Kick-off: benchtop slot die coater with its own dosing pump

Battery and printed-electronics labs coat single sheets by hand and cannot repeat their results. They need a bench machine that lays a metered wet film on one sheet and dries it. We expect to build 60 a year. We are a small instrument maker with machining and sheet-metal work. There is no budget for moulds or press tools, and each machine is built by one or two fitters.

**Work**
- Sheets: thin foil to 3 mm glass, from A4 to 800 x 220 mm, held flat without clamps on top.
- Film: 180 mm wide, 700 mm long, typically 150 µm wet at 20 mm/s, even within ±5 %.
- Travel speed: up to 100 mm/s for thin liquids.
- Slurry: up to 1 Pa·s, at least 50 ml per filling. Wetted parts are washed after every run.
- Drying: air at 115 °C over the film within 10 minutes of a cold start. Solvents include NMP, which flashes at 91 °C; the surface under the sheet must stay below that.
- Duty: 20 sheets a day, 250 days a year, for ten years.

**Site**
- A ventilated enclosure 1600 mm wide, 1500 mm deep and 750 mm clear in height. Its right side opens onto an aisle.
- The bench carries 200 kg.
- One 220 V, 50 Hz, 16 A circuit. The extraction connection takes 8 mm tube.

**People**
- Nothing lifted daily may exceed 8 kg, and no cover may need more than 60 N.
- Powered travel must stop before it pushes with 200 N.
- An emergency stop must be in reach both where sheets are loaded and where the pump is filled.
- Spilling a whole filling must not wet the electrics, and the spill must be easy to wash out.

---

**What sets the film**

Wet thickness is flow divided by width and speed. An error of 5 % in either flow or speed uses up the whole tolerance, so both must be displaced positively. I size the die for a 200 mm film. At 150 µm and 20 mm/s that needs 200 x 0.15 x 20 = 600 mm³/s, or 0.6 ml/s.

First choice: does the sheet move, or the die? A 900 mm bed that travels 700 mm sweeps 1600 mm, which is the whole enclosure. So the bed stands still and the head travels 800 mm over it, on a base 1150 mm long.

Second choice: what carries the head? If rails carry it, the gap includes every error in rails, chassis and bed supports, and their growth with heat. I let the head slide on the bed itself, on two PTFE-lined skids 252 mm apart inside, so a 220 mm sheet lies between them. A push bar only drives it. Two pointed pins on the bar enter holes in the head's tails, and the head's weight keeps it down. Sag in the beams under the bed then doesn't reach the gap.

The bar is driven from below by a 16 x 10 ball screw and a 200 W servo: 0.64 N·m x 2π / 0.010 m x 0.9 = 360 N, against the 100 N I allow for drag. At 120 mm/s the screw turns at 720 rpm. The drive is set to trip at 150 N. The carriage runs on two size 15 rails, and its uprights rise through two 10 mm slots in the deck.

**Die and pump**

The die is two 316L halves, 240 mm long, round a 0.15 mm shim that also sets the film width. Below the chamber the slot is 22 mm long. At 1 Pa·s it drops 12 x 1 x 0.6e-6 x 0.022 / (0.2 x 0.00015³) = 2.3 bar, and a metre of 4 mm hose adds about 1 bar. I design for 6 bar.

A gear pump would have to pass abrasive slurry through its teeth and be stripped after every run. A syringe meters by displacement and comes apart in two pieces. With a 28 mm bore and 98 mm stroke it holds 60 ml. A full 800 x 200 mm film takes 24 ml, hose and chamber another 24 ml, so the first filling does one full sheet. At 6 bar the 1 mm barrel wall sees 0.6 x 14 / 1 = 8.4 MPa, and the plunger needs 370 N, which a Tr12 x 2 screw and a size 23 stepper supply. A force sensor behind the plunger stops the pump there. The pump is a separate unit at the front left, so it can be filled without leaning over the bed.

Two micrometers, 0.5 mm a turn, press the die down against springs, from 5 mm to zero. At zero the carrier's legs land in the head's grooves, so the lips are not pressed into the bare bed. That stop doesn't protect a glass plate; there the user must raise the die first.

**Holding the sheet**

The bed is 900 x 350 x 32 mm aluminium with 297 holes of 1 mm. At 180 mbar a bare hole draws about 5.7 l/min (173 m/s x 0.79 mm² x 0.7). With one common chamber, an A4 sheet would leave 198 holes open, over 1100 l/min. I divide the bed into three zones. A4 covers the right one, and the other two draw through 1 mm restrictors, about 11 l/min together. The pump is rated at 20 l/min; what it still draws at 180 mbar has to be read from its curve. A zone that is only partly covered has to be masked.

**Heat and vapour**

Heating the bed to 115 °C would put it above NMP's flash point. A drying station beside the coating zone would need another 800 mm of length. So the heat comes from above, in a hinged lid with three 650 W finned elements. Two fans blow filtered air down past them and out through a guard, to keep vapour from the elements, which reach 390 °C; a smoke test has to prove it. Heating 31 m³/h from 20 to 115 °C takes about 1 kW; the rest of the 1950 W covers losses and warm-up. The heaters start only with the lid shut and the purge pressure made. A limiter reads 3 mm under the bed's top and latches off at 90 °C. That is too near 91 °C, as a type K sensor alone may be 2.5 K out: it must be set lower, by the errors of sensor, cable and limiter together, by what other spots of the bed run hotter, and by what the bed still warms after the cut-off.

The bed stands on PEEK insulators. Its middle screws locate it, and slots at the outer ones let it grow.

The shut lid hangs 27 mm over the bed, and the head is 95 mm high without its micrometers. Parking the head beyond the lid would lengthen base, rails and screw by at least the head's 138 mm. The die goes to the sink after every run anyway, so the head simply lifts off its pins. It weighs about 6 kg, half of that in the die.

The lid weighs about 13 kg and needs 26 N·m when shut. Three torsion springs of 5 mm wire carry 20 N·m of it, at 6700 N·mm x 1.18 / 12.3 mm³ = 640 MPa each. A friction stay holds what is left over.

**Spills**

Whatever runs off the bed can reach the deck slots. Brushes shut them, and under each hangs a stainless gutter of 17 x 6.5 x 990 mm, 109 ml. When full it spills outside the housing. It draws out to the right, where the enclosure opens. Foam rings seal the deck's holes under the bed.

The pump has two stainless trays of its own, as its nozzle stands out past the case. One lies on the plate under the barrel's mouth, 205 x 119 x 4.5 mm inside, 110 ml. It passes 1.5 mm under the pusher and draws out to the front once its screw is out. The other hangs on the plate's right edge under the nozzle by two screws, 60 x 108 x 15 mm inside, 97 ml. The lead hole at the rear of the plate opens into the case with its electronics, so a closed rubber bush grips both sensor leads there. The mains switch on the sloping front is worked through a soft cap, glued on round its foot.

**Making sixty a year**

Without press tools, panels are laser-cut, bent and powder coated; they need bend reliefs and threads from clinch nuts. The guard's 1200 square holes go on a turret press with a cluster punch. Walls, carriage and pump blocks are milled from 6061, with bearing seats bored in one holding where they must align. The bed is milled from stretched plate, gun-drilled from one end for its gallery, stress-relieved and lapped to 0.01 mm. The die halves are reamed and their lips ground as a bolted, numbered pair. Posts, pins, barrel and plunger are turned. Rails, screws, motors, micrometers, heaters, fans, switchgear and fittings are bought.

Assembly starts with chassis, rails and carriage. Walls and motor plate follow on one round and one diamond dowel each, then beams, vacuum parts and controls. The housing goes round these, and the looms are laid from above and behind before the deck closes it. Bed, push bar, lid, head and pump come last. Whether two fitters suffice has to be timed on the prototype.

**Check against the brief**

- Sheets: size met, with partly covered zones masked. The bed takes 800 x 220 mm. How flat foil and glass lie is to be tested, above all at the edges, which on the largest sheet lie 14 to 16 mm past the last holes. The push bar passes 5 mm over the bed, so 2 mm over 3 mm glass.
- Film 180 x 700 mm: length met, 800 mm. The shim drawn lays 200 mm; one for 180 mm isn't in the model yet. The lid's window is only 176 mm wide, so the film's edges may dry later; if a test shows it, the window must grow.
- Evenness ±5 %: to be tested.
- Speed: met, 120 mm/s against 100.
- Filling: met, 60 ml. Slurry of 1 Pa·s: about 3.3 bar by calculation, to be tested.
- Washing: barrel and plunger lift out, and the die unbolts; how clean they come is to be tested.
- 115 °C in 10 minutes, bed below 91 °C: to be tested on a prototype.
- Ten years' duty is 50,000 lid strokes and 50,000 x 1.6 m = 80 km on the skids: spring life and skid wear to be tested.
- Width: met, 1427 of 1600 mm over both stop buttons. Height: met, 626 of 750 mm as the handle swings past. Depth: about 1290 mm with the lid's cable loops behind; met if the loops hang as planned.
- Mass: planned at 140 kg; my sum of the pieces is nearer 157 kg. Under 200 kg either way, to be weighed.
- Supply: met, 8.9 + 1.5 + 0.5 + 0.4 = 11.3 A for the coater and 0.5 A for the pump, of 16 A. The exhaust port takes 8 mm tube.
- Daily lift: met, about 6 of 8 kg. Lid: (26 - 20 + 14 N·m of friction) / 0.37 m = 54 N, to be tested.
- Travel force: trip set at 150 N, to be tested at full speed, as carriage, screw and rotor push on while they stop. Pump's pusher: missed, as the force sensor feels only the plunger, and a finger in the open gap beside it can take the stepper's full 800 N. A cover over the pusher's travel, with a switch that stops the stepper, must keep fingers out.
- Emergency stops: met, one on the coater's right end, 0.6 m from the bed's middle, and one on the pump's left side, 0.4 m from the barrel's mouth.
- Spill over the bed: each gutter holds 109 ml against 60 ml; to be tested, also for what runs past the slots and down the front. The coater's mains switch there still needs a soft cap. Spill at the pump: the trays hold 110 and 97 ml against 60 ml; to be tested, also for what misses them and runs down the rear wall to the mains inlet, or through the 1 mm gap under the motor hood to the stepper's lead hole, which is open to the case. The hole needs a closed bush, and the inlet a drip edge.

Besides the miss at the pump, I see three weak spots. The head must come off before every drying. The lid has no skirt, so vapour leaves all round it and the hot guard can be touched; the machine depends on its enclosure. A hot-surface sign beside the guard warns only once the lid is open, and stops no hand. The lid needs a skirt that stops fingers but not the purge air, notched where the push bar waits under the lid; with the skirt's weight the lid's 54 N has to be worked out again. Drawing out a gutter needs a metre of free aisle.

The pusher's cover, the lid's skirt and the limiter's lower setting are not in the model that follows, and all three hold up its release. Next:

1. Measure the bed's hottest spot and its rise after a cut-off on the prototype, and work out the limiter's setting.
2. Draw the pusher's cover with its switch, and the lid's skirt.
3. Ask the buyer whether a covered pusher may exceed 200 N.
4. Draw the 180 mm shim, the soft cap for the coater's mains switch, and the pump's closed bush and drip edge.

design.py (build123d, millimetres) builds the pieces and their assembly, and ends with product, the parts list, where each made piece names the folder of its shop programs. Its other words: bodies: what moves as one, the first standing still; joins: how the copies of a body hold; joints: a tree, each at 0 in the pose drawn; holds_by: the pair that keeps a setting, or hand, or load; loose: taken away before the rest moves; stops: copies that meet at the end of a range; loops: pins that close a linkage; couples: gears, screws, belts and cables; followers: pushed along until they touch; springs: their two ends; cables: drawn only; order: each copy with the way it comes from, and how far; show: about six seconds of the product at work; comes_out: pulls right out; bends: pressed aside as the other moves; carries: the load of its use; yearly: how many are made in a year; spec: the ratings, loads, sizes and flows of such a product; drives: what moves each axis; tools: tool points with their payload; unit: two parts of one bought reducer or screw; harnesses: wires and cables with their ends, holds and runs, cut to length; tolerances: datums, sizes and fits that matter, by piece. Part 1 of 11:

FILE: design.py
"""Benchtop slot die coater: vacuum bed, travelling head, heater lid and syringe pump."""

from math import atan2, copysign, cos, degrees, dist, radians, sin, sqrt

from build123d import *


UP, DOWN, LEFT, RIGHT, FRONT, BACK = (0, 0, 1), (0, 0, -1), (-1, 0, 0), (1, 0, 0), (0, -1, 0), (0, 1, 0)
SIDES = (-1, 1)

# ---------------------------------------------------------------- sizes: base
BASE_L, BASE_D = 1150, 540
BASE_Z, DECK_Z = 55, 220  # lower edge and top of the housing
SKIN = 2  # panel sheet; its folds have an inside radius of one thickness
FLANGE = 20  # of the panels
COVER_PLAY = 0.4  # on each side of a cover that sinks into a welded box, for two coats and the bends
CORNER_FLANGE_H, CORNER_SCREW_Y = 120, 529  # at the rear panel's ends
INSIDE_L = BASE_L - 2 * SKIN - 0.4  # chassis, deck and rear panel leave the housing room for its coat
CHASSIS_T, FLOOR_Z = 8, 64
FOOT_X, FOOT_INSET = 508, 60
SEAM_Z, SILL_Z = 209, FLOOR_Z - CHASSIS_T / 2  # rows of panel screws
FRONT_PITCH, REAR_PITCH, END_PITCH, SILL_PITCH = 218, 208, 270, 200
CORNER_SEAM_X = (461, 560)  # two more at the right of the front
SCREEN_X, SCREEN_Z, SCREEN_BEZEL, SCREEN_BODY, SCREEN_GLASS = 0, 135, (162, 102), (148, 88), (107, 56)
SCREEN_CLIP_PITCH = 100
GAUGE_X, GAUGE_Z, GAUGE_D = -133, 132, 38
METER_X, METER_Z, METER_CUT = 134, 114, 45  # DIN 48 x 48 meter
ROCKER_X, ROCKER_Z, ROCKER_BODY = 205, 118, (22, 28)
SCREEN_DEPTH, GAUGE_DEPTH, METER_DEPTH, ROCKER_DEPTH, INLET_DEPTH, SOCKET_DEPTH = 32, 34, 58, 26, 24, 14  # behind their panels
STOP_Y, STOP_Z, RESET_Y, RESET_Z = 130, 172, 38, 118  # stop and reset buttons, toward the front of the right end
STOP_BAY = (64, 50)  # in the tail wall, round the stop button's ring and contacts
STOP_HOLE, STOP_NOTCH, STOP_NECK, STOP_BLOCK = 22.5, (3.2, 24.1), 20, (44, 30, 37)  # 22 mm device, and its contacts
RESET_D, RESET_DEPTH, RESET_TRAVEL = 16, 35, 2  # 16 mm device
LINK_Y, LINK_Z, LINK_PITCH, LINK_PLUG_L = 320, 85, 40, 46  # sockets for the pump on the left end: data and stop circuit
SOCKETS = {"Link socket": 12, "Stop socket": 8}  # of two sizes, so that the links cannot be crossed
INLET_X, INLET_Z, C20_BODY, C14_BODY = 490, 120, (32.4, 24.4), (27, 31)
SIDE_HATCH_Y, SIDE_HATCH_Z, HATCH_SCREW_PITCH = 285, 147, 70  # in the left end
HATCHES, HATCH_LAP = {"Side hatch": ((452, 100), (420, 84)), "Rear hatch": ((48, 64), (38, 32))}, 16  # cover and opening; the lap under its screws
FAN_X, FAN_Z, FAN_T, FAN_HOLES, FAN_SLOT_PITCH = -495, 140, 25, 71.5, 9  # 80 mm fan
FILTER_W, FILTER_D, FILTER_H, FILTER_FRAME_T = 84, 80, 9, 2  # outside each fan's inlet
VENT_X, VENT_PITCH, VENT_SLOT = 80, 12, (70, 5)
GLANDS = {"Gland": (16, 20, 24), "Lead gland": (8, 11, 16)}  # thread, flats and height
GLAND_THREAD_L, BUSH_D = 8, 12
STOP_TRAVEL, STOP_PLATE_T, ROCKER_SWING = 4, 1, 18

# ---------------------------------------------------------------- sizes: bed
BED_L, BED_W, BED_T = 900, 350, 32
BED_X, MID_Y, BED_Z = 8, 240, 258  # middle of its top
BED_EDGE = 0.5  # chamfer round its top and underside, for hands and foil
SUCTION_D, SUCTION_PITCH, SUCTION_COUNT, SUCTION_FIELD_X = 1, 24, (33, 9), 16
CHANNEL_W, CHANNEL_ROOF, HEADER_DEPTH = 8, 5, 5
GALLERY_D, GALLERY_Y, GALLERY_Z, RISER_X, RISER_D = 5, SUCTION_PITCH / 2, -11, -400, 4  # along a rib, from the port to the three zones
ZONE_FEEDS = (1, 1, RISER_D)  # an A4 sheet covers the right zone; each of the others draws only 6 l/min when it lies bare
COVER_L, COVER_W, COVER_T, COVER_RIM = 870, 260, 10, 8
COVER_SIDE_PITCH, COVER_END_PITCH, ELBOW_DROP = 104, 90, 22
SEAL_L, SEAL_W, SEAL_R, SEAL_D, SEAL_GROOVE = 257, 224, 12, 3, (4, 2.4)  # round each zone
PORT_SEAL_D = 19  # the middle of an O-ring 16 x 3
POST_PITCH, POST_Y, POST_D, POST_H, INSULATOR_T = 380, 163, 20, 10, 3
POST_FLANGE_D, ELBOW_HOLE, DECK_SEAL_W, DECK_SEAL_H = 28, 56, 6, 8  # the deck rests on the posts' flanges; foam rings seal its holes
PROBE_X, PROBE_Y, PROBE_D, PROBE_ROOF = -300, -1.5 * SUCTION_PITCH, 3, 3  # the thermocouple ends in a rib, so far under the sheet
EYE_D, EYE_DEPTH, EYE_Z = 8, 16, -13  # a thread for a lifting eye in each end
SHOULDER_SCREW, SHOULDER_THREAD, SHOULDER_HEAD = (8, 35), (6, 11), (13, 5.5)  # ISO 7379: diameters and lengths
BED_SCREW_SINK, BED_SINK_D, BED_HOLE_D, POST_BORE = 12.5, 17, 8.2, 8.4
GROWTH, GROWTH_SLOT_W = 3, 9.2  # the bed slides so far on its outer posts
BED_SPRING, BED_DISCS = (16, 8.2, 0.6), 3  # DIN 2093 B 16; a stack is 3.15 high when free, and presses with 300 N
BED_STACK = SHOULDER_SCREW[1] + BED_SCREW_SINK - BED_T - INSULATOR_T - POST_H
ZONE_PITCH = SUCTION_COUNT[0] // len(ZONE_FEEDS) * SUCTION_PITCH
ZONE_L, ZONE_W = ZONE_PITCH - SUCTION_PITCH, (SUCTION_COUNT[1] - 1) * SUCTION_PITCH

# ---------------------------------------------------------------- sizes: traverse, inside
STROKE, OVERRUN, HOME_X, LEAD = 800, 4, 477, 10
RAIL_L, RAIL_Y, RAIL_PITCH, RAIL_HOLES, RAIL_GRIP, SEAT = 940, 100, 60, 16, 9.7, 1  # profile rail 15
BLOCK_X, BLOCK_HOLES, BLOCK_H = 32, 26, 28  # square block 15
END_CAP_W, PORT_X, PORT_Z = 33, -25, 17  # the grease ports in the sides of a block's inner end cap
CROSS_L, CROSS_W, CROSS_T = 126, 328, 12
NUT_HOUSING_L, NUT_HOUSING_W, NUT_HOUSING_H = 50, 54, 44
NUT_FOOT_W, NUT_FOOT_T, NUT_FOOT_HOLES = 82, 12, (32, 68)
NUT_CIRCLE, NUT_FLANGE_T, NUT_PORT_R, NUT_PORT_ANGLE = 38, 10, 23.5, 22.5  # ball nut 16
WALL_T, WALL_SCREW_PITCH, WALL_DOWEL_PITCH, BUFFER_H = 15, 140, 200, 6
FK_CIRCLE, FK_FLANGE_T, FK_COLLAR, TAIL_SINK = 44, 10, 12, 2  # unit FK12; the floating bearing lies so far inside its wall
BEAM_W, BEAM_H = 20, 40
MOTOR_X, SERVO_CIRCLE, SERVO_FLANGE_T = -480, 70, 8  # servo 60
MOTOR_PLATE_W, MOTOR_PLATE_T, MOTOR_SCREW_PITCH, MOTOR_DOWEL_PITCH = 80, 12, 56, 24
COUPLING_D, COUPLING_L, COUPLING_SCREW_PITCH = 30, 35, 21
UPRIGHT_W, UPRIGHT_T, UPRIGHT_SCREW_Y, CRANK_Z, NECK_W, NECK_Y = 40, 20, (30, 50), (50, 66), 8, 184
SLOT_W, SLOT_FROM, SLOT_TO = 10, -413, 497
BRUSH_L, BRUSH_BACK, BRUSH_Y, BRISTLE_T, BRISTLE_LAP, BRISTLE_ROOT = 920, 4, 11.5, 1.5, 1, 3  # under each slot: its back lies so far outside the slot's middle
BRUSH_LUG, BRUSH_SLOT_L, BRUSH_STUD_Y, BRUSH_STUD_PITCH = (12, 10, 1.5), 6, 20.5, 220
RUNNER_L, RUNNER_W, RUNNER_H = 986, 22, 6
GUTTER_W, GUTTER_H, GUTTER_T, GUTTER_Z = 19, 10, 1, 140  # under each slot, between the upright's crank and the instruments
GUTTER_SCREW_X, GUTTER_SCREW_Z, GUTTER_EAR = 447, 44, (24, 53)
GUTTER_PLAY, GUTTER_FRONT, GUTTER_FRONT_Z, GUTTER_LOCK_Z = 1.5, (30, 10), (-6, 31), 20  # in the housing's right end; its front's width and grip
OVERFLOW_Z, OVERFLOW_SLOT = 9, (12, 3)
DOWEL_D, DOWEL_L, DIAMOND_LAND = 6, 16, 1.5
PIN_NECK, PIN_BELT, PIN_TIP = 4.8, (11.5, 13), (2, 17.5)  # a drive pin bears only on its belt, and is pointed
NUT_SHIM_T = 0.5  # chosen at assembly, to bring the ball nut in line with the bearings
DISTRIBUTOR_X, DISTRIBUTOR_Y, DISTRIBUTOR_SIZE, DISTRIBUTOR_HOLES = -37, 150, (50, 26, 18), (36, 7)
OUTLET_PITCH, OUTLET_Z, OUTLET_L = 9, 11, 8  # one for each block, and one for the ball nut
GREASE_D, GREASE_FITTING_L, GREASE_SLOT, GREASE_SLOT_Y = 4, 12, (30, 14), 49  # the lines pass through the crossplate
BAR_Z, BAR_T, BAR_SCREW_PITCH = BED_Z + 5, 8, 11
SENSOR_H, SENSOR_REACH = {"Sensor bracket": 32, "Feed sensor bracket": 20}, 16  # axis above the bracket's foot; bracket to target
SENSOR_FOOT, SENSOR_HOLES = (18, 26), (9, 20)  # width and length; pitch and distance from the upright
LIMIT_INSET, HOME_INSET = 8, 35  # of the sensors, from the walls
RAIL_X, RAIL_Z = HOME_X - STROKE / 2, FLOOR_Z - SEAT
SLOT_X, GUTTER_L = (SLOT_FROM + SLOT_TO) / 2, (BASE_L + RUNNER_L) / 2 - RAIL_X
CROSS_TOP = RAIL_Z + BLOCK_H + CROSS_T
AXIS_Z = CROSS_TOP + NUT_SHIM_T + NUT_HOUSING_H / 2
TAIL_X = HOME_X + CROSS_L / 2 + OVERRUN + BUFFER_H  # inner faces of the two walls
DRIVE_X = 2 * RAIL_X - TAIL_X
SHOULDER_X, COUPLING_X = DRIVE_X + 2, MOTOR_X + 13
BEAM_TOP = BED_Z - BED_T - INSULATOR_T - POST_H

# ---------------------------------------------------------------- sizes: head, from the bed under the micrometers
HEAD_X, HEAD_W, HEAD_H = 445, 284, 95
CHEEK_T, TOE_X, TOE_H, BROW_X, HEEL_X, SKID_T = 16, -119, 41, -44, 19, 1
TAIL_Z, TAIL_T = BAR_Z + BAR_T + 1 - BED_Z, 7
BRIDGE_T, MICROMETER_Y = 16, 100
BRIDGE_SCREW_PITCH, BRIDGE_SCREW_SINK, BRIDGE_DOWEL_PITCH, BRIDGE_DOWEL = 41, 5.5, 19, (4, 12)
STEM_D = 12  # of a micrometer
TIE_X, TIE_Z, TIE_D, LOCK_Z = -91, 28, 10, 60
GROOVE_W, GROOVE_DEPTH, GROOVE_Z, GROOVE_R = 20, 13, 20, 3
END_PLAY, END_LAND, END_RELIEF = 0.2, 6, 1.2  # the carrier's ends taper under a short land, so that it tilts freely
PRELOAD_Z, PRELOAD_D, PRELOAD_L, TAIL_LEAD_IN = 48, 5, 9, 1  # ball plungers keep the carrier on the face that it is locked to
GAP, GAP_MAX, MICROMETER_PITCH = 0.2, 5, 0.5
HEAD_LIFT = 390  # off its pins and clear of the swinging lid
DIE_L, DIE_H, DIE_T, LIP, SHIM_T = 240, 56, 18, 1, 0.15  # the narrow slot spreads shear-thinning slurry within 2 percent
COAT_W, CHAMBER_Z, CHAMBER_R = 200, 28, 6
BLEED_Y, BLEED_Z = -90, 32  # the vent at the top of the chamber
DIE_BOLT_Z, DIE_BOLT_PITCH, DIE_BOLT_SINK, END_BOLT_Y, END_BOLT_Z = 46, 40, 6.5, 111, 26
DIE_DOWEL_Y, DIE_DOWEL_Z, SHIM_HOLE_D, SHIM_SETBACK = 112, 38, 5.1, 0.3  # wherever the shim lies on its dowels, its legs end inside the lips
HANGER_SINK, HANGER_PITCH, HANGER_ACCESS = 6, 72, 10  # these screws come out through the bridge
SPRING_D, SPRING_WIRE, SPRING_COILS, SPRING_FREE, SPRING_POCKET = 8, 1, 17, 57, 32
INNER_Y, BRIDGE_X = HEAD_W / 2 - CHEEK_T, (BROW_X + HEEL_X) / 2
CHEEK_Y, SPRING_Y = INNER_Y + CHEEK_T / 2, INNER_Y + (GROOVE_DEPTH - END_PLAY - END_RELIEF) / 2
CARRIER_TOP = HEAD_H - BRIDGE_T - GAP_MAX
DIE_FACE_X = -1.5 * DIE_T - SHIM_T
G18, STUD_L = 9.73, 7  # G1/8 ports, and a fitting's stud
HOSE_D, HOSE_BORE, HOSE_RISE, HOSE_CLIP_Z, HOSE_CLIP_TAB = 6, 4, 10, 36, 9  # the feed hose, its height over the tie rod, and its clip on the toe
HOSE_LEAD, HOSE_BOW = [(0, 0, 4), (-70, 0, 4), (-120, 4, 40)], [(20, 0, 110), (0, 0, 70)]  # its corners past the clip and at the syringe

# ---------------------------------------------------------------- sizes: lid, shut, from the hinge line
HINGE_Y, HINGE_Z, HINGE_PITCH, LID_OPEN = 465, 240, 400, 115
LID_L, LID_W, LID_H, LID_T = 1116, 226, 60, 1.2
LID_Y, LID_Z = -225, 45  # middle of the face that looks at the bed
FIELD_X, WINDOW = 32, (830, 176)
MESH_HOLE, MESH_PITCH, MESH_COUNT = 6, 11, (75, 16)
GUARD_SIZE, GUARD_T = (900, 216), 0.8
FACE_PITCH, FACE_ROW, FACE_END, FACE_END_ROW = 268, 102, 431, 78
PAD_X, PAD_Y, PAD_D = (-410, 452), -96, 12
HANDLE_SPAN, HANDLE_H, HANDLE_D, HANDLE_Z = 100, 42, 14, 20
HANDLE_PLATE, HANDLE_INSERT = (140, 22, 3), 14
HOT_SIGN_X, HOT_SIGN_D, HOT_SIGN_T = -480, 58, 0.5  # a triangle of side 50, left of the guard
BREATHER_X, BREATHER_Z, BREATHER_SLOT, WEEP_X = (-250, -195), 41, (20, 3), 85  # in the rear wall
REFLECTOR_W, REFLECTOR_H = 180, 35
INSULATION_X, INSULATION_SIZE, CASING_T, CASING_PLAY = 213, (370, 168, 15), 0.5, 0.5  # two boards, each shut in a case
CASING_FOOT, CASING_SCREW_PITCH = 13, 386
AIR_PROBE_L, AIR_PROBE_HEAD, AIR_PROBE_OUTLET = 29, (9, 14), (12, 10)  # hangs from the reflector's roof, between two heaters
BREAK_T, FACE_SLOT_L = 1, 8  # mica under the guard; the outer screws stand in slots, so that guard and reflector can grow
PURGE_X, PURGE_SLOT, PURGE_PITCH, PURGE_COUNT, PURGE_Z = 514, (30, 2), 50, 16, 26  # the fans, and the slots in each wall of the reflector
PURGE_SWITCH_X, PURGE_SWITCH_Y, PURGE_SWITCH_SIZE = -445, 20, (44, 22)
HEATER_PITCH, HEATER_Z, HEATER_L, HEATER_STUDS, HEATER_FOOT = 55, 18, 835, (18, 27), 24
FIN_D, FIN_T, FIN_PITCH, FIN_COUNT = 24, 0.4, 5, 156
HEATER_X = WINDOW[0] / 2 + 0.5  # their brackets
BUSH_L, BUSH_HEAD, BUSH_POCKET, HEATER_PLAY, BEAD_L, HEATER_LINK_W, CUT_OUT_Y = 12, 13, 9, 0.5, 5, 10, 76  # at the heaters' ends
STRIP_L, STRIP_W, STRIP_T, STRIP_Z = 1060, 35, 5, 21.5
TERMINAL_X, TERMINAL_SIZE, TERMINAL_GRIP, POLE_PITCH = -466, (20, 34, 14), 6, 11
LEAD_D, LEAD_CLIP_TAB, LEAD_CLIP_T = 3, 7, 1
LEAD_CLIP_X, LEAD_CLIP_PITCH, LEAD_CLIPS, FAN_CLIP_Y, PROBE_CLIP_SHIFT = 30, 140, 7, 97, (-45, 13)
COVER_TERMINALS, COVER_TERMINAL_SIZE, COVER_TERMINAL_HOLES, COVER_TERMINAL_FOOT = (-516, 75), (54, 20, 14), 63, 2
LID_SCREW_PITCH, LID_SCREW_Z = 334, 51
LID_FLANGE = 16  # of the cover
ARM_W, ARM_T, ARM_Z, ARM_EDGE_Z, ARM_PLATE_T, ARM_SCREW_PITCH, ARM_SCREW_Z = 104, 3, 68, 47, 3, 40, 56
HINGE_FOOT_T, HINGE_PIN_D, KNUCKLE_L, KNUCKLE_W, KNUCKLE_R = 8, 10, 95, 20, 6
HINGE_BUSH_D = 12
EAR_ROOT, EAR_TIP, EAR_DROP, EAR_R = -36, (-10, 15), 9, 8  # of the hinge arms
PILLAR_X, PILLAR_Y, PILLAR_D = 36, 40, 20
ON_PILLARS = (0, 1, 2, 4)  # these hinge screws; the other two go into the deck, and leave switchgear and grease nipple in reach
COIL_WIRE, COIL_D, COIL_PITCH, COIL_LEG, COIL_BEND, COIL_TIP = 5, 25, 5.5, 35, 10, 9  # a torsion spring beside each hinge
COIL_START, COIL_WRAP, COIL_FREE = -70, 14 * 360 + 230, 45  # where the lid's leg leaves it, its turns, and how far the open lid is past its rest
COIL_BAY, ARBOR_D = 100, 18  # between hinge arm and anchor
ANCHOR_T, ANCHOR_Y, ANCHOR_SCREW_Y, ANCHOR_STEP_Y = 12, (-28, 65), (-21, 58), 46
COIL_L, HINGE_GRIP = COIL_PITCH * COIL_WRAP / 360, ARM_W + COIL_BAY + ANCHOR_T
E_CLIP = {10: (7, 14, 0.9), 5: (4, 9, 0.7)}  # DIN 6799 for each pin: groove, outside, thickness
LID_REAR = LID_Y + LID_W / 2
GLAND_X, GLAND_Y, LID_CABLE_D = (-462, -428), 72, 7.5  # of the signal and the heater cable, which loop behind the left hinge
STAY_L, STAY_W, STAY_T, STAY_PIN_D = 160, 22, 10, 5
TONGUE_W, TONGUE_L, TONGUE_R, MAGNET_BOSS_H = 10, 12, 5, 10
LUG_X, LUG_Y, LUG_Z, LUG_SCREW_PITCH, LUG_SCREW_Z = -513, -100, 38, 13, 11
SLIDER_X, SLIDER_Z, SLIDER_L, SLIDER_W, SLIDER_T = -486, 240, 40, 36, 6
SHOE_Y, SHOE_SIZE, MAGNET_X = -13, (19, 24, 4), 13
TRACK_X, TRACK_Y, TRACK_SIZE, TRACK_HOLES, TRACK_SLOT_W, TRACK_ROOF = -482, 290, (58, 300, 8), (42, 280), 9, 3.5
DISC_SPRING, DISC_COUNT, DISC_STACK = (12.5, 6.2, 0.5), 10, 6.6  # DIN 2093 B 12.5; the stack is 8.5 high when free, and presses with 230 N
FRICTION_SLEEVE_D, FRICTION_SLEEVE_BORE, FRICTION_SLEEVE_L = 6, 4.2, TRACK_ROOF + SLIDER_T + DISC_STACK
LID_SWITCH_X, LID_SWITCH_Y, LID_SWITCH_HOLES, LID_SWITCH_GRIP = SLIDER_X + MAGNET_X, 168, 22, 14
SWITCH_LEAD_HOLE, GROMMET_RELIEF = 6, 5  # in the track, under the lid switch

# ---------------------------------------------------------------- sizes: pump, from its plate under the lead screw
PUMP_X, PUMP_Y, PUMP_Z = -573, -262, 176
PUMP_L, PUMP_FRONT, PUMP_REAR, PUMP_PLATE_T = 450, -130, 100, 12
PUMP_FOOT_H, PUMP_FOOT_GRIP, PUMP_FOOT_X, PUMP_FOOT_INSET, PUMP_LIP = 20, 7, 190, 28, 22
PUMP_ROCKER_X, PUMP_ROCKER_Y = 135, 5
PUMP_INLET_X, PUMP_INLET_Z, PUMP_LINK_X = -150, -80, -80  # in the rear wall
PUMP_STOP_Y, PUMP_STOP_Z = 50, -70  # its own stop button, on the left side
CASE_SCREW_Z, CASE_SCREW_PITCH, FLOOR_VENT_Y = 11, 110, -75
PLATE_SCREWS = [(-170, -38), (-170, 38), (203, -38), (203, 38), (0, 60)]
PLATE_BUSHES = [(-200, 0), (60, 84)]  # for the leads of the stepper and of the feed sensors
PEDESTAL_PITCH, NOSE_SCREW_X, NOSE_SCREW_PITCH = 30, (9, 35), 40
UNIT_PITCH, UNIT_Y, SUPPLY_HOLES, SUPPLY_SIZE, DRIVER_SIZE = 250, 10, 55, (99, 97, 30), (100, 76, 34)  # on the floor
UNIT_FEET, UNIT_FOOT_T = {"Stepper driver": (118, 112), "Feed relay": (90, 80)}, 3  # length over the feet, and pitch of their holes
UNIT_SHELF, UNIT_TERMINAL_PITCH = 12, 10
RELAY_Y, RELAY_SOCKET, RELAY_SIZE, RELAY_TERMINALS = 78, (68, 22, 16), (40, 13, 24), (56, 5)  # behind the driver
DRIVE_W, HOOD_H, HOOD_R, HOOD_X, HOOD_SCREW_Z = 110, 78, 20, -223, (9, 43)
THRUST_X, THRUST_T = -28, 16  # right face of the bearing block
STEPPER_X, STEPPER_L, STEPPER_FLANGE_T, STEPPER_PLATE_T, NEMA23 = -92, 76, 5, 10, 47.14
FEED_FLATS = [(15, 3.5), (31, 2.5)]  # on the stepper's shaft and the lead screw: from the motor's face, and over the axis
FEED_Z, FEED_LEAD, ROD_Y, ROD_Z, ROD_D, ROD_SEAT = 32, 2, 35, 20, 12, 10
ROD_END_PLAY = 1  # of a guide rod between the floors of its seats
GUIDE_BUSH_D, GUIDE_BUSH_L = 16, 12  # one in each end of a bore
PUSHER_X, PUSHER_L, PUSHER_W, PUSHER_Z, PUSHER_TOP, PUSHER_R, PUSHER_BROW = 77, 36, 104, 7, 82, 18, 20
TAB_L, TAB_H, TAB_Z, TAB_SCREW_INSET, TAB_SCREW_PITCH, TAB_PLAY = 18, 24, 52, 8, 11, 1  # of the plunger bracket
NOSE_X, NOSE_STEP, NOSE_STEPS = 181, 16, (41, 48, 80)  # the stepped end block
SYRINGE_Z, BARREL_X, BARREL_D, BORE, PISTON_L, BUTTON_T = 66, 135, 30, 28, 8, 3  # 60 ml
NOTCH_PLAY = 0.4  # of the end block and the clamp
COLLAR_D, COLLAR_L = 34, 16  # under the clamp, between the saddle and the end block's top step
FINGER_T, SHOULDER_T, PLUNGER_D, BUTTON_D, BUTTON_EDGE, BUTTON_PLAY = 3, 8, 11, 22, 1, 0.3
PISTON_D, PISTON_GROOVE, PISTON_SEAL_D, PISTON_SEAL_PITCH, MOUTH_LEAD_IN = 27.8, (25.5, 2), 1.5, 3, (29, 1.4)  # for two O-rings 25 x 1.5
NOZZLE_D, NOZZLE_STUD, NOZZLE_L = 6, 6, 19
CELL_D, CELL_H, CELL_CROWN = 19, 8, 0.5  # the force sensor behind the plunger
MARK_X, MARK_Z, MARK_SLOT, MARK_DEPTH = 36, 10, (8, 3.2), 1  # a shallow slot in the end block's front
RETAINER_D, RETAINER_CIRCLE, THRUST_SHOULDER_D, THRUST_NIP, THRUST_COLLAR_L = 38, 30, 18, 0.2, 3  # clamp the thrust pair, which stands proud of its block even at its least width
CIRCLIP_GROOVE, CIRCLIP_T, FEED_BEARING_W = (23, 1.1), 1, 7  # DIN 472 beside a bearing 608
FEED_STROKE, FEED_LEFT, FEED_OVERRUN = 98, 15, 1  # stop to stop; what is left to push as drawn; from a sensor to its stop
SADDLE_L, SADDLE_W, SADDLE_H, SADDLE_HOLES, SADDLE_GRIP = 15, 56, 18, 42, 12
CLAMP_Y, CLAMP_Z, CLAMP_L, CLAMP_W, CLAMP_T, CLAMP_ARCH, THUMB_SCREW_L = 36, 64, 90, 12.5, 12, 24, 40
CLAMP_SLOT_W, CLAMP_SEAT = 4.6, (8.5, 1)  # open slots, with a seat for each thumb screw
CLAMP_SPRING, CLAMP_SPRING_L = (8, 0.8, 7, 18), CLAMP_Z - NOSE_STEPS[1]  # outside, wire, coils and free length; its fitted length
FEED_NUT_CIRCLE, FEED_NUT_FLANGE_T, FEED_NUT_SINK = 25, 4, 8
BOARD_Y, BOARD_SIZE, BOARD_HOLES, STANDOFF_L = 30, (100, 70), (90, 60), 10
BOARD_T, BOARD_R = 1.6, 2
BOARD_PLUGS = {"supply": (-30, 28), "link": (-10, 29), "full": (8, 29), "empty": (24, 29), "driver": (43, 0), "screen": (0, -29), "force": (20, -29), "ready": (43, 16)}
PUMP_SILL, PUMP_ROOF = PUMP_FOOT_H - PUMP_Z, -PUMP_PLATE_T - SKIN
BARREL_FLOOR = FEED_STROKE + PISTON_L  # from the barrel's mouth
BARREL_L, COLLAR_END = BARREL_FLOOR + SHOULDER_T, NOSE_X + 2 * NOSE_STEP - BARREL_X
PUSHER_FACE, CLAMP_X, FLOAT_X = PUSHER_X + PUSHER_L, NOSE_X + NOSE_STEP + 6.5, PUMP_L / 2 - 11
BUTTON_X = PUSHER_FACE + CELL_CROWN
PLUNGER_L, CATCH_X = BARREL_X + BARREL_FLOOR - FEED_LEFT - BUTTON_X, BUTTON_X + BUTTON_T + BUTTON_PLAY
SLOPE = ((PUMP_FRONT, PUMP_SILL + PUMP_LIP), (-DRIVE_W / 2, -PUMP_PLATE_T))
MOUTH_TRAY_X, MOUTH_TRAY_L = (THRUST_X + NOSE_X) / 2, NOSE_X - THRUST_X - 2  # between thrust block and end block
MOUTH_TRAY_W, MOUTH_TRAY_H, MOUTH_TRAY_FRONT = 121, 5.5, (30, 10, -11, 12)  # passes under the pusher; its front's width, grip, lower and upper edge
NOZZLE_TRAY, TRAY_SCREW_PITCH = (62, 110, 30, 14), 70  # reach, length, and how far floor and brim lie under the plate's top
SENSOR_LEAD_D, SENSOR_LEAD_PITCH = 3.5, 4  # in the sealed bush

# ---------------------------------------------------------------- sizes: vacuum and controls
VACUUM_X, VACUUM_Y, VACUUM_FEET, MOUNT_H = -492, 115, (76, 70), 15
DIAPHRAGM_Y, SUCTION_X, SUCTION_Y, SUCTION_Z, RELIEF_X = 46, -18, 87, 95, -30  # the pump's head, its inlet and its relief port; the outlet mirrors the inlet
EXHAUST_X, EXHAUST_Z, UNION_L, UNION_HEAD = -414, 130, 22, 10  # the port in the rear panel, for the fume extraction
PANEL_Y, PANEL_L, PANEL_H, PANEL_FOOT = 440, 700, 149.5, 24
PANEL_SCREW_Y, PANEL_SCREW_PITCH = 425, 220
BRACKET_X, BRACKET_L, BRACKET_H, BRACKET_HOLES = -505, 110, 140, 80
VALVE_PITCH, VALVE_Z, VALVE_SIZE, VALVE_HOLES, GAUGE_PORT_X, COIL_DROP = 62, 180, (40, 24, 40), 28, -8, 48  # vent valve, and the trap behind the side hatch
DIN_X, DIN_Z, DIN_L, DIN_SCREW_PITCH = 85, 150, 520, 240  # top-hat rail 35 x 7.5
SERVO_DRIVE_X, SERVO_DRIVE_H, SERVO_DRIVE_T, SERVO_DRIVE_HOLES = -270, 100, 48, 150
EARTH_BAR_X, EARTH_BAR_Y, EARTH_BAR_SIZE, EARTH_BAR_HOLES, EARTH_WAY_PITCH = 530, 492, (9, 76, 9), 64, 11
REAR_STUD_X, REAR_STUD_Z, LID_STUD_X, LID_STUD_Y, LID_STUD_Z, STUD_PITCH = 380, 90, -475, -70, 23, 13  # earth studs, one for each lead
CASE_STUD_X, CASE_STUD_Z, FLOOR_STUD_X, FLOOR_STUD_Y = -205, -117, -110, 85  # and those of the pump
TAG_L, TAG_T, LOCK_WASHER_T, M4_NUT = 18, 0.8, 0.5, (4, 7, 3.2)  # the stack on a stud
MODULES = {  # middle along the rail, width, height, depth
    "PLC": (-123, 100, 90, 75),
    "Lid relay": (-61, 22, 90, 80),
    "Control terminals": (-36, 25, 70, 52),
    "Heater relay": (-11, 23, 90, 88),
    "Pump relay": (19, 16, 80, 52),
    "Heater contactor": (46, 36, 85, 68),
    "Run-on module": (83, 36, 90, 88),
    "Supply": (130, 53, 90, 58),
    "Contactor": (177, 36, 85, 68),
    "Limiter": (207, 22, 90, 80),
    "Safety relay": (230, 22, 90, 80),
    "Breaker": (260, 36, 85, 74),
    "Terminal strip": (311, 64, 50, 46),
}
MODULE_FRONTS = {  # a row of features on each front: width, height, relief, pitch, count
    "PLC": (2, 3, -0.5, 6, 14),  # lamps
    "Lid relay": (2, 3, -0.5, 6, 3),  # lamps
    "Pump relay": (8, 6, 2, 0, 1),  # test lever
    "Heater contactor": (12, 8, 2, 0, 1),  # armature
    "Run-on module": (2, 3, -0.5, 6, 2),  # lamps
    "Limiter": (4, 6, 1, 6, 3),  # keys
    "Supply": (2, 32, -2, 5, 9),  # vents
    "Heater relay": (2.5, 45, -14, 4.5, 4),  # fins
    "Contactor": (12, 8, 2, 0, 1),  # armature
    "Breaker": (14, 6, 8, 18, 2),  # toggles
    "Safety relay": (2, 3, -0.5, 6, 3),  # lamps
    "Terminal strip": (0.6, 25, -16, 5.3, 11),  # seams
    "Control terminals": (0.4, 35, -16, 3.5, 6),  # seams
}

# ---------------------------------------------------------------- sizes: wiring
DUCTS = {"Wire duct": (457, 30), "Mains duct": (526.5, 20)}  # middle and width; the first, for 24 V and signals, lies open under the rail units
DUCT_L, DUCT_H, DUCT_T, DUCT_SCREW_PITCH = 680, 25, 1.5, 300
DUCT_PITCH, DUCT_SLOT, DUCT_SILL, DUCT_GATE, DUCT_BARB = 10, 4, 6, 9, 0.5
LOW_Z, HIGH_Z, HIGH_MAINS_Y, BRANCH_LEAD = 77, 206, 520, 14  # the looms in the ducts and over the rail; a branch joins so far beside its terminals
RISER_LOOM_X, FEEDER_X = -186, 348  # where the control loom and the mains loom climb
LANE_X, LANE_Y, CORD_X = DRIVE_X - WALL_T - 16, 42, -441  # signals beside the drive wall and behind the front; the vacuum pump's cord
GLAND_GRIP, JACKET_DEPTH = 15, 18  # a lid cable is gripped so far over the cover, and stripped so far under it
LID_LOOP, TAUT_SLACK = 700, 0.3  # each of the lid's cables from plug to gland; spare length between two holds in line
TIE_SADDLE, TIE_SADDLE_GRIP, TIE_SLOT, HOLDER_H = (10, 12, 7), 2, (5.5, 1.6), 4.5  # a saddle's bridge, and beside it a tab of the same length
MODULE_STEP, ENTRY_INSET, ENTRY_D, ENTRY_DEPTH, BLADE_SIZE = 16, 4, 3, 4, (6.3, 0.8, 8)  # a rail unit's shoulder, and the wire entries under it; DIN 46244 blade
PLUG_MOUTHS = {"pluggable 3.81 4": (16.4, 11.4, 6), "pluggable 3.81 6": (24, 11.4, 6), "D-sub 9": (17, 9, 6),
               **{f"pluggable 5.08 {poles}": (5.08 * poles + 0.4, 15.4, 8) for poles in (2, 3, 4)}}
LID_SOCKET_X, LID_SOCKET_Z, LID_SOCKET_D, LID_SOCKET_H, LID_PLUG_L = (-395, -335), 180, 16, 11, 58  # signals and heaters, in the rear panel
DECK_SOCKET_X, DECK_SOCKET_Z, DECK_SOCKET_H = -502, (157, 132), 8  # lid switch and thermocouple, behind the side hatch
FAN_PLUG = (-505, 494, 80)  # the inline pair at which the rear panel's fan parts from the loom
FORCE_LEAD_D, PUSHER_CLIP, LEAD_GLAND_X, LEAD_GLAND_Z = 2.5, (46, 59), 35, -45  # the force sensor's lead loops behind the pump

# ---------------------------------------------------------------- fasteners
PITCH = {3: 0.5, 4: 0.7, 5: 0.8, 6: 1, 8: 1.25, 12: 1.75, G18: 0.907}
SUNK_HEAD = 2.24  # ISO 10642, in diameters
PRESS, SLIP, RUN = -0.02, 0.02, 0.05  # what a reamed hole has over its pin
JOURNAL_PRESS, BUSH_PRESS = 0.005, 0.03  # what a k5 journal has over its bearing, and a bush over its seat
CLEARANCE = {3: 3.4, 4: 4.5, 5: 5.5, 6: 6.6}
CAP_HEAD = {3: 5.5, 4: 7, 5: 8.5, 6: 10}
CLINCH = {4: (5.4, 7.9, 2), 5: (6.4, 8.7, 2), 6: (8.7, 11, 4)}  # shank, body, height
CAP, BUTTON, SUNK, GRUB = "ISO4762", "ISO7380", "ISO10642", "ISO4026"
SCREWS = {  # the set screws of both couplings, the retainer screws and the friction screw go in with threadlocker; the gallery plug with sealant
    "Housing screw": (BUTTON, 4, 10), "Deck screw": (BUTTON, 4, 8), "Rear screw": (BUTTON, 4, 10), "Corner screw": (BUTTON, 4, 8),
    "Rail screw": (CAP, 4, 16), "Block screw": (CAP, 4, 16), "Upright screw": (CAP, 6, 25), "Nut housing screw": (CAP, 5, 20),
    "Ball nut screw": (CAP, 5, 20), "Frame screw": (BUTTON, 6, 20), "Bearing screw": (CAP, 4, 20), "Servo screw": (CAP, 5, 20),
    "Coupling screw": (GRUB, 4, 10), "Hub screw": (GRUB, 4, 8), "Beam screw": (CAP, 6, 35), "Bar screw": (CAP, 4, 16),
    "Sensor screw": (CAP, 3, 10), "Pillar screw": (SUNK, 6, 20), "Fan screw": (BUTTON, 4, 35), "Cover screw": (SUNK, 4, 14),
    "Mount screw": (CAP, 4, 8), "Panel screw": (CAP, 5, 10), "Gear screw": (BUTTON, 4, 8), "Valve screw": (CAP, 4, 10),
    "Earth screw": (CAP, 4, 16), "Duct screw": (BUTTON, 4, 8), "Harness screw": (BUTTON, 4, 8), "Distributor screw": (CAP, 4, 25),
    "Bridge screw": (CAP, 5, 20), "Tie screw": (BUTTON, 5, 25), "Stem screw": (GRUB, 4, 12), "Lock screw": (GRUB, 5, 8),
    "Die bolt": (CAP, 6, 25), "Hanger screw": (CAP, 5, 20), "Vent screw": (CAP, 5, 6),
    "Hinge screw": (CAP, 6, 20), "Arm screw": (BUTTON, 5, 10), "Face screw": (BUTTON, 4, 10), "Lid screw": (BUTTON, 4, 6),
    "Pad screw": (BUTTON, 4, 12), "Handle screw": (BUTTON, 6, 16), "Lug screw": (BUTTON, 4, 14), "Track screw": (SUNK, 4, 14),
    "Friction screw": (BUTTON, 4, 20), "Switch screw": (CAP, 3, 20), "Terminal screw": (CAP, 3, 10), "Clip screw": (BUTTON, 3, 5),
    "Foot screw": (BUTTON, 5, 12), "Case screw": (BUTTON, 4, 8), "Plate screw": (CAP, 5, 10), "Pedestal screw": (SUNK, 5, 20),
    "Hood screw": (BUTTON, 4, 8), "Stepper screw": (CAP, 4, 12), "Feed grub": (GRUB, 4, 8), "Feed nut screw": (CAP, 3, 10),
    "Bracket screw": (CAP, 4, 10), "Saddle screw": (CAP, 4, 20), "Unit screw": (BUTTON, 3, 5), "Board screw": (BUTTON, 3, 8),
    "Gutter screw": (BUTTON, 6, 10), "Hatch screw": (BUTTON, 4, 8), "Purge screw": (BUTTON, 4, 35), "Anchor screw": (CAP, 4, 12),
    "Top-hat screw": (BUTTON, 4, 6), "Hose clip screw": (BUTTON, 4, 10), "Retainer screw": (BUTTON, 3, 8), "Gutter lock screw": (BUTTON, 4, 8),
    "Gallery plug": (GRUB, 6, 8), "Casing screw": (BUTTON, 4, 6), "Pusher clip screw": (BUTTON, 3, 8), "Tray screw": (BUTTON, 4, 8),
}


# ---------------------------------------------------------------- places
def facing(way, points, frame=Location()):
    """A place at each point, with its z axis along way."""
    across = {LEFT: FRONT, RIGHT: BACK, BACK: LEFT}.get(way, RIGHT)
    return [frame * Location(Plane(point, across, way)) for point in points]


def row(pitch, count, middle=0):
    return [middle + pitch * (k - (count - 1) / 2) for k in range(count)]


def circle(diameter, angles=(45, 135, 225, 315)):
    return [(diameter / 2 * cos(radians(a)), diameter / 2 * sin(radians(a))) for a in angles]


def both_ends(x, points, frame=Location()):
    """Places at (y, z) that look outward from -x and +x."""
    return facing(LEFT, [(-x, *p) for p in points], frame) + facing(RIGHT, [(x, *p) for p in points], frame)


def both_faces(y, points, frame=Location()):
    """Places at (x, z) that look outward from -y and +y."""
    return facing(FRONT, [(x, -y, z) for x, z in points], frame) + facing(BACK, [(x, y, z) for x, z in points], frame)


def behind(places, grip):
    """Where nuts sit, on the far side of a grip."""
    return [place * Pos(0, 0, -grip) * Rot(180, 0, 0) for place in places]


def raised(places, height):
    return [place * Pos(0, 0, height) for place in places]


def stacked(heads, height, count):
    """Where disc springs lie under these screws, each turned against the last."""
    return [head * Pos(0, 0, z) * Rot(180 * k, 0, 0) for head in heads for k, z in enumerate(row(height / count, count, -height / 2), 1 - count)]


BED = Pos(BED_X, MID_Y, BED_Z)
CARRIAGE = Pos(HOME_X, MID_Y, CROSS_TOP)
DISTRIBUTOR = CARRIAGE * Pos(DISTRIBUTOR_X, DISTRIBUTOR_Y, 0)
AXIS = Pos(0, MID_Y, AXIS_Z)
HEAD = Pos(HEAD_X, MID_Y, BED_Z)
DIE = HEAD * Pos(0, 0, GAP)
HINGE = Pos(0, HINGE_Y, HINGE_Z) * Rot(-LID_OPEN, 0, 0)
LID = HINGE * Pos(0, LID_Y, LID_Z)
FIELD = LID * Pos(FIELD_X, 0, 0)
LUG = HINGE * Pos(LUG_X, LUG_Y, LUG_Z)
STAY_RISE = LUG.position.Z - SLIDER_Z
STAY_RUN = sqrt(STAY_L**2 - STAY_RISE**2)
SLIDER = Pos(SLIDER_X, LUG.position.Y - STAY_RUN, SLIDER_Z)
SLIDER_SHUT = HINGE_Y + LUG_Y - sqrt(STAY_L**2 - (HINGE_Z + LUG_Z - SLIDER_Z) ** 2)
TRACK_TOP = DECK_Z + TRACK_SIZE[2]
PUMP = Pos(PUMP_X, PUMP_Y, PUMP_Z)
PUMP_FLOOR = PUMP * Pos(0, 0, PUMP_SILL + SKIN)
FEED = PUMP * Pos(0, 0, FEED_Z)
SLOPE_WAY = Vector(0, *SLOPE[1]) - Vector(0, *SLOPE[0])
DESK = PUMP * Pos(Vector(0, *SLOPE[0]) + SLOPE_WAY / 2) * Rot(degrees(atan2(SLOPE_WAY.Z, SLOPE_WAY.Y)), 0, 0)

AT = {}  # the place of every copy of each piece

# Base and housing
AT["Chassis"] = [Pos(0, BASE_D / 2, FLOOR_Z)]
AT["Levelling foot"] = [Pos(x, y, 0) for y in (FOOT_INSET, BASE_D - FOOT_INSET) for x in row(FOOT_X, 3)]
AT["Foot nut"] = behind(AT["Levelling foot"], CHASSIS_T - FLOOR_Z)
AT["Housing"] = [Pos(0, 0, BASE_Z)]
AT["Deck"] = [Pos(0, BASE_D / 2, DECK_Z)]
AT["Rear panel"] = facing(BACK, [(0, BASE_D, (BASE_Z + DECK_Z) / 2)])
REAR_SEAM, REAR_SILL = (facing(BACK, [(x, BASE_D, z) for x in row(REAR_PITCH, 6)]) for z in (SEAM_Z, SILL_Z))
AT["Housing screw"] = both_ends(BASE_L / 2, [(y, SILL_Z) for y in row(SILL_PITCH, 3, BASE_D / 2)])
FRONT_SEAM, END_SEAMS = facing(FRONT, [(x, 0, SEAM_Z) for x in row(FRONT_PITCH, 6)]), both_ends(BASE_L / 2, [(y, SEAM_Z) for y in row(END_PITCH, 2, BASE_D / 2)])
FRONT_SEAM += facing(FRONT, [(x, 0, SEAM_Z) for x in CORNER_SEAM_X])
AT["Deck screw"] = FRONT_SEAM + END_SEAMS
AT["Rear screw"] = REAR_SEAM + REAR_SILL
AT["Corner screw"] = both_ends(BASE_L / 2, [(CORNER_SCREW_Y, (BASE_Z + DECK_Z) / 2)])
AT["Track screw"] = [Pos(x, y, TRACK_TOP) for x in row(TRACK_HOLES[0], 2, TRACK_X) for y in row(TRACK_HOLES[1], 2, TRACK_Y)]
END_GRIP = (BASE_L - INSIDE_L) / 2 + SKIN
AT["Corner nut"] = behind(AT["Corner screw"], END_GRIP)
AT["Deck nut"] = behind(FRONT_SEAM + REAR_SEAM, 2 * SKIN) + behind(END_SEAMS, END_GRIP) + behind(AT["Track screw"], TRACK_SIZE[2] + SKIN)
AT["Brush back"] = [Pos(SLOT_X, MID_Y, DECK_Z - SKIN) * Rot(0, 0, turn) * Pos(0, NECK_Y, 0) for turn in (180, 0)]
AT["Slot brush"] = [Pos(SLOT_X, MID_Y, DECK_Z - SKIN - BRISTLE_T) * Rot(turn, 0, 0) * Pos(0, NECK_Y, 0) for turn in (180, 0)]
AT["Brush stud"] = [place for back in AT["Brush back"] for place in facing(DOWN, [(x, BRUSH_STUD_Y, SKIN) for x in row(BRUSH_STUD_PITCH, 5)], back)]
AT["Brush nut"] = raised(AT["Brush stud"], SKIN + BRUSH_LUG[2])
AT["Gutter runner"] = [Pos(RAIL_X, MID_Y, GUTTER_Z - GUTTER_T) * Rot(0, 0, turn) * Pos(0, -POST_Y - BEAM_W / 2, 0) for turn in (0, 180)]
AT["Gutter screw"] = [place for runner in AT["Gutter runner"] for place in facing(FRONT, [(x, -GUTTER_T, GUTTER_SCREW_Z) for x in row(2 * GUTTER_SCREW_X, 2)], runner)]
AT["Gutter"] = AT["Gutter front"] = [Pos(BASE_L / 2, y, GUTTER_Z) for y in row(2 * POST_Y + BEAM_W + RUNNER_W, 2, MID_Y)]
AT["Gutter end"] = [gutter * Pos(GUTTER_T / 2 - GUTTER_L, 0, 0) for gutter in AT["Gutter"]]
AT["Gutter lock screw"] = [facing(RIGHT, [(SKIN, 0, GUTTER_LOCK_Z)], gutter)[0] for gutter in AT["Gutter"]]
AT["Gutter nut"] = behind(AT["Gutter lock screw"], 2 * SKIN)
AT["Side hatch"] = facing(LEFT, [(-BASE_L / 2, SIDE_HATCH_Y, SIDE_HATCH_Z)])
AT["Rear hatch"] = facing(BACK, [*[(MODULES[name][0], BASE_D, DIN_Z) for name in ("Breaker", "Limiter")], (HOME_X + DISTRIBUTOR_X, BASE_D, CROSS_TOP + OUTLET_Z)])
AT["Hatch screw"] = ([AT["Side hatch"][0] * Pos(x, y, SKIN) for x in row(HATCHES["Side hatch"][1][0] + HATCH_LAP, 2) for y in row(HATCH_SCREW_PITCH, 2)]
                     + [hatch * Pos(0, y, SKIN) for hatch in AT["Rear hatch"] for y in row(HATCHES["Rear hatch"][1][1] + HATCH_LAP, 2)])
AT["Hatch nut"] = behind(AT["Hatch screw"], 2 * SKIN)

# Instruments: the first copies on the coater, the others on the pump
AT["Touchscreen"] = AT["Screen glass"] = facing(FRONT, [(SCREEN_X, 0, SCREEN_Z)]) + [DESK]
AT["Screen clip"] = [screen * Rot(0, 0, turn) * Pos(x, SCREEN_BODY[1] / 2, -SKIN) for screen in AT["Touchscreen"] for turn in (0, 180) for x in row(SCREEN_CLIP_PITCH, 2)]
AT["Power switch"] = AT["Switch rocker"] = facing(FRONT, [(ROCKER_X, 0, ROCKER_Z)]) + [DESK * Pos(PUMP_ROCKER_X, PUMP_ROCKER_Y, 0)]
AT["Switch cap"] = AT["Power switch"][1:]
AT["Controller"] = AT["Controller window"] = facing(FRONT, [(METER_X, 0, METER_Z)])
AT["Controller clip"] = behind(AT["Controller"], SKIN)
AT["Vacuum gauge"] = facing(FRONT, [(GAUGE_X, 0, GAUGE_Z)])
AT["Gauge ring"] = behind(AT["Vacuum gauge"], SKIN)
AT["Stop button"] = AT["Stop head"] = AT["Legend plate"] = facing(RIGHT, [(BASE_L / 2, STOP_Y, STOP_Z)]) + facing(LEFT, [(-PUMP_L / 2, PUMP_STOP_Y, PUMP_STOP_Z)], PUMP)
AT["Stop ring"] = behind(AT["Stop button"], SKIN)
AT["Stop contacts"] = behind(AT["Stop button"], STOP_NECK / 2)
AT["Reset button"] = AT["Reset cap"] = facing(RIGHT, [(BASE_L / 2, RESET_Y, RESET_Z)])
AT["Reset ring"] = behind(AT["Reset button"], SKIN)
AT["Mains inlet"] = facing(BACK, [(INLET_X, BASE_D, INLET_Z)])
AT["Pump mains inlet"] = facing(BACK, [(PUMP_INLET_X, PUMP_REAR, PUMP_INLET_Z)], PUMP)
LINK_ENDS = (facing(LEFT, [(-BASE_L / 2, y, LINK_Z) for y in row(LINK_PITCH, 2, LINK_Y)])
             + facing(BACK, [(x, PUMP_REAR, LINK_Z - PUMP_Z) for x in row(-LINK_PITCH, 2, PUMP_LINK_X)], PUMP))
AT["Link socket"] = AT["Link plug"] = LINK_ENDS[0::2]
AT["Stop socket"] = AT["Stop plug"] = LINK_ENDS[1::2]
AT["Socket nut"], AT["Stop socket nut"] = (behind(AT[name], SKIN) for name in SOCKETS)
AT["Fan"] = facing(FRONT, [(FAN_X, BASE_D - SKIN, FAN_Z)])
AT["Fan filter"] = behind(AT["Fan"], SKIN)
AT["Fan screw"] = facing(BACK, [(x, BASE_D + FILTER_FRAME_T, z) for x in row(FAN_HOLES, 2, FAN_X) for z in row(FAN_HOLES, 2, FAN_Z)])
AT["Fan nut"] = behind(AT["Fan screw"], FILTER_FRAME_T + SKIN + FAN_T)
AT["Exhaust union"] = facing(BACK, [(EXHAUST_X, BASE_D, EXHAUST_Z)])
AT["Union nut"] = behind(AT["Exhaust union"], SKIN)
AT["Gland"] = [LID * Pos(x, GLAND_Y, LID_H) for x in GLAND_X]
AT["Gland nut"] = behind(AT["Gland"], LID_T)
AT["Lid socket"], AT["Heater socket"] = (facing(BACK, [(x, BASE_D, LID_SOCKET_Z)]) for x in LID_SOCKET_X)
AT["Lid plug"], AT["Heater plug"], AT["Lid socket nut"] = AT["Lid socket"], AT["Heater socket"], AT["Lid socket"] + AT["Heater socket"]
AT["Switch socket"], AT["Probe socket"] = (facing(FRONT, [(DECK_SOCKET_X, PANEL_Y - SKIN, z)]) for z in DECK_SOCKET_Z)
AT["Deck socket nut"] = behind(AT["Switch socket"] + AT["Probe socket"], SKIN)
AT["Lead gland"] = facing(BACK, [(LEAD_GLAND_X, PUMP_REAR, LEAD_GLAND_Z)], PUMP)
AT["Lead gland nut"] = behind(AT["Lead gland"], SKIN)

# Traverse
AT["Rail"] = [Pos(RAIL_X, y, RAIL_Z) for y in row(2 * RAIL_Y, 2, MID_Y)]
AT["Rail screw"] = [rail * Pos(x, 0, RAIL_GRIP) for rail in AT["Rail"] for x in row(RAIL_PITCH, RAIL_HOLES)]
AT["Rail block"] = [Pos(x, y, RAIL_Z) * Rot(0, 0, turn) for x, turn in zip(row(2 * BLOCK_X, 2, HOME_X), (180, 0)) for y in row(2 * RAIL_Y, 2, MID_Y)]
AT["Block screw"] = [block * Pos(x, y, BLOCK_H + CROSS_T) for block in AT["Rail block"] for x in row(BLOCK_HOLES, 2) for y in row(BLOCK_HOLES, 2)]
AT["Crossplate"] = AT["Nut shim"] = [CARRIAGE]
AT["Nut housing"] = raised(AT["Nut shim"], NUT_SHIM_T)
AT["Upright"] = [CARRIAGE * Rot(0, 0, turn) * Pos(0, -NECK_Y, 0) for turn in (0, 180)]
AT["Upright screw"] = behind([upright * Pos(0, y, 0) for upright in AT["Upright"] for y in UPRIGHT_SCREW_Y], CROSS_T)
AT["Nut housing screw"] = [AT["Nut housing"][0] * Pos(x, y, NUT_FOOT_T) for x in row(NUT_FOOT_HOLES[0], 2) for y in row(NUT_FOOT_HOLES[1], 2)]
AT["Ball nut"] = facing(RIGHT, [(HOME_X - NUT_HOUSING_L / 2, 0, 0)], AXIS)
AT["Ball nut screw"] = behind([AT["Ball nut"][0] * Pos(*p) for p in circle(NUT_CIRCLE, (0, 45, 135, 180, 225, 315))], NUT_FLANGE_T)
AT["Grease distributor"] = [DISTRIBUTOR]
AT["Distributor screw"] = [DISTRIBUTOR * Pos(x, DISTRIBUTOR_HOLES[1], DISTRIBUTOR_SIZE[2]) for x in row(DISTRIBUTOR_HOLES[0], 2)]
AT["Grease nipple"] = facing(BACK, [(0, DISTRIBUTOR_SIZE[1] / 2, OUTLET_Z)], DISTRIBUTOR)
OUTLETS = facing(FRONT, [(x, -DISTRIBUTOR_SIZE[1] / 2, OUTLET_Z) for x in row(OUTLET_PITCH, 5)])
AT["Nut fitting"] = facing(RIGHT, [(NUT_PORT_R, 0, -NUT_FLANGE_T / 2)], AT["Ball nut"][0] * Rot(0, 0, NUT_PORT_ANGLE))
AT["Block fitting"] = behind([place for x in row(2 * (BLOCK_X + PORT_X), 2) for place in both_faces(RAIL_Y, [(x, RAIL_Z + PORT_Z - CROSS_TOP)], CARRIAGE)], END_CAP_W / 2)
AT["Ball screw"] = facing(RIGHT, [(SHOULDER_X, 0, 0)], AXIS)
AT["Drive wall"] = [Pos(DRIVE_X - WALL_T / 2, MID_Y, FLOOR_Z)]
AT["Tail wall"] = [Pos(TAIL_X + WALL_T / 2, MID_Y, FLOOR_Z)]
AT["Motor plate"] = [Pos(MOTOR_X + MOTOR_PLATE_T / 2, MID_Y, FLOOR_Z)]
AT["Frame screw"] = behind([wall * Pos(0, y, 0) for wall in AT["Drive wall"] + AT["Tail wall"] for y in row(WALL_SCREW_PITCH, 3)]
                           + [AT["Motor plate"][0] * Pos(0, y, 0) for y in row(MOTOR_SCREW_PITCH, 2)], CHASSIS_T)
DOWELLED = {"Drive wall": WALL_DOWEL_PITCH, "Tail wall": WALL_DOWEL_PITCH, "Motor plate": MOTOR_DOWEL_PITCH}
AT["Frame dowel"], AT["Diamond dowel"] = ([AT[name][0] * Pos(0, side * span / 2, -CHASSIS_T) for name, span in DOWELLED.items()] for side in SIDES)
AT["Fixed bearing"] = AT["Fixed bearing sleeve"] = facing(LEFT, [(DRIVE_X - WALL_T, 0, 0)], AXIS)
AT["Bearing screw"] = [AT["Fixed bearing"][0] * Pos(*p, FK_FLANGE_T) for p in circle(FK_CIRCLE)]
AT["Bearing nut"] = raised(AT["Fixed bearing"], FK_COLLAR)
AT["Tail bearing outer"] = AT["Tail bearing inner"] = facing(RIGHT, [(TAIL_X + TAIL_SINK, 0, 0)], AXIS)
AT["Servo case"] = AT["Servo shaft"] = facing(RIGHT, [(MOTOR_X, 0, 0)], AXIS)
AT["Servo screw"] = behind([AT["Servo case"][0] * Pos(*p) for p in circle(SERVO_CIRCLE)], SERVO_FLANGE_T)
AT["Coupling"] = facing(RIGHT, [(COUPLING_X, 0, 0)], AXIS)
AT["Hub screw"], AT["Coupling screw"] = ([AXIS * Pos(x, 0, COUPLING_D / 2 - 0.5)] for x in row(COUPLING_SCREW_PITCH, 2, COUPLING_X + COUPLING_L / 2))
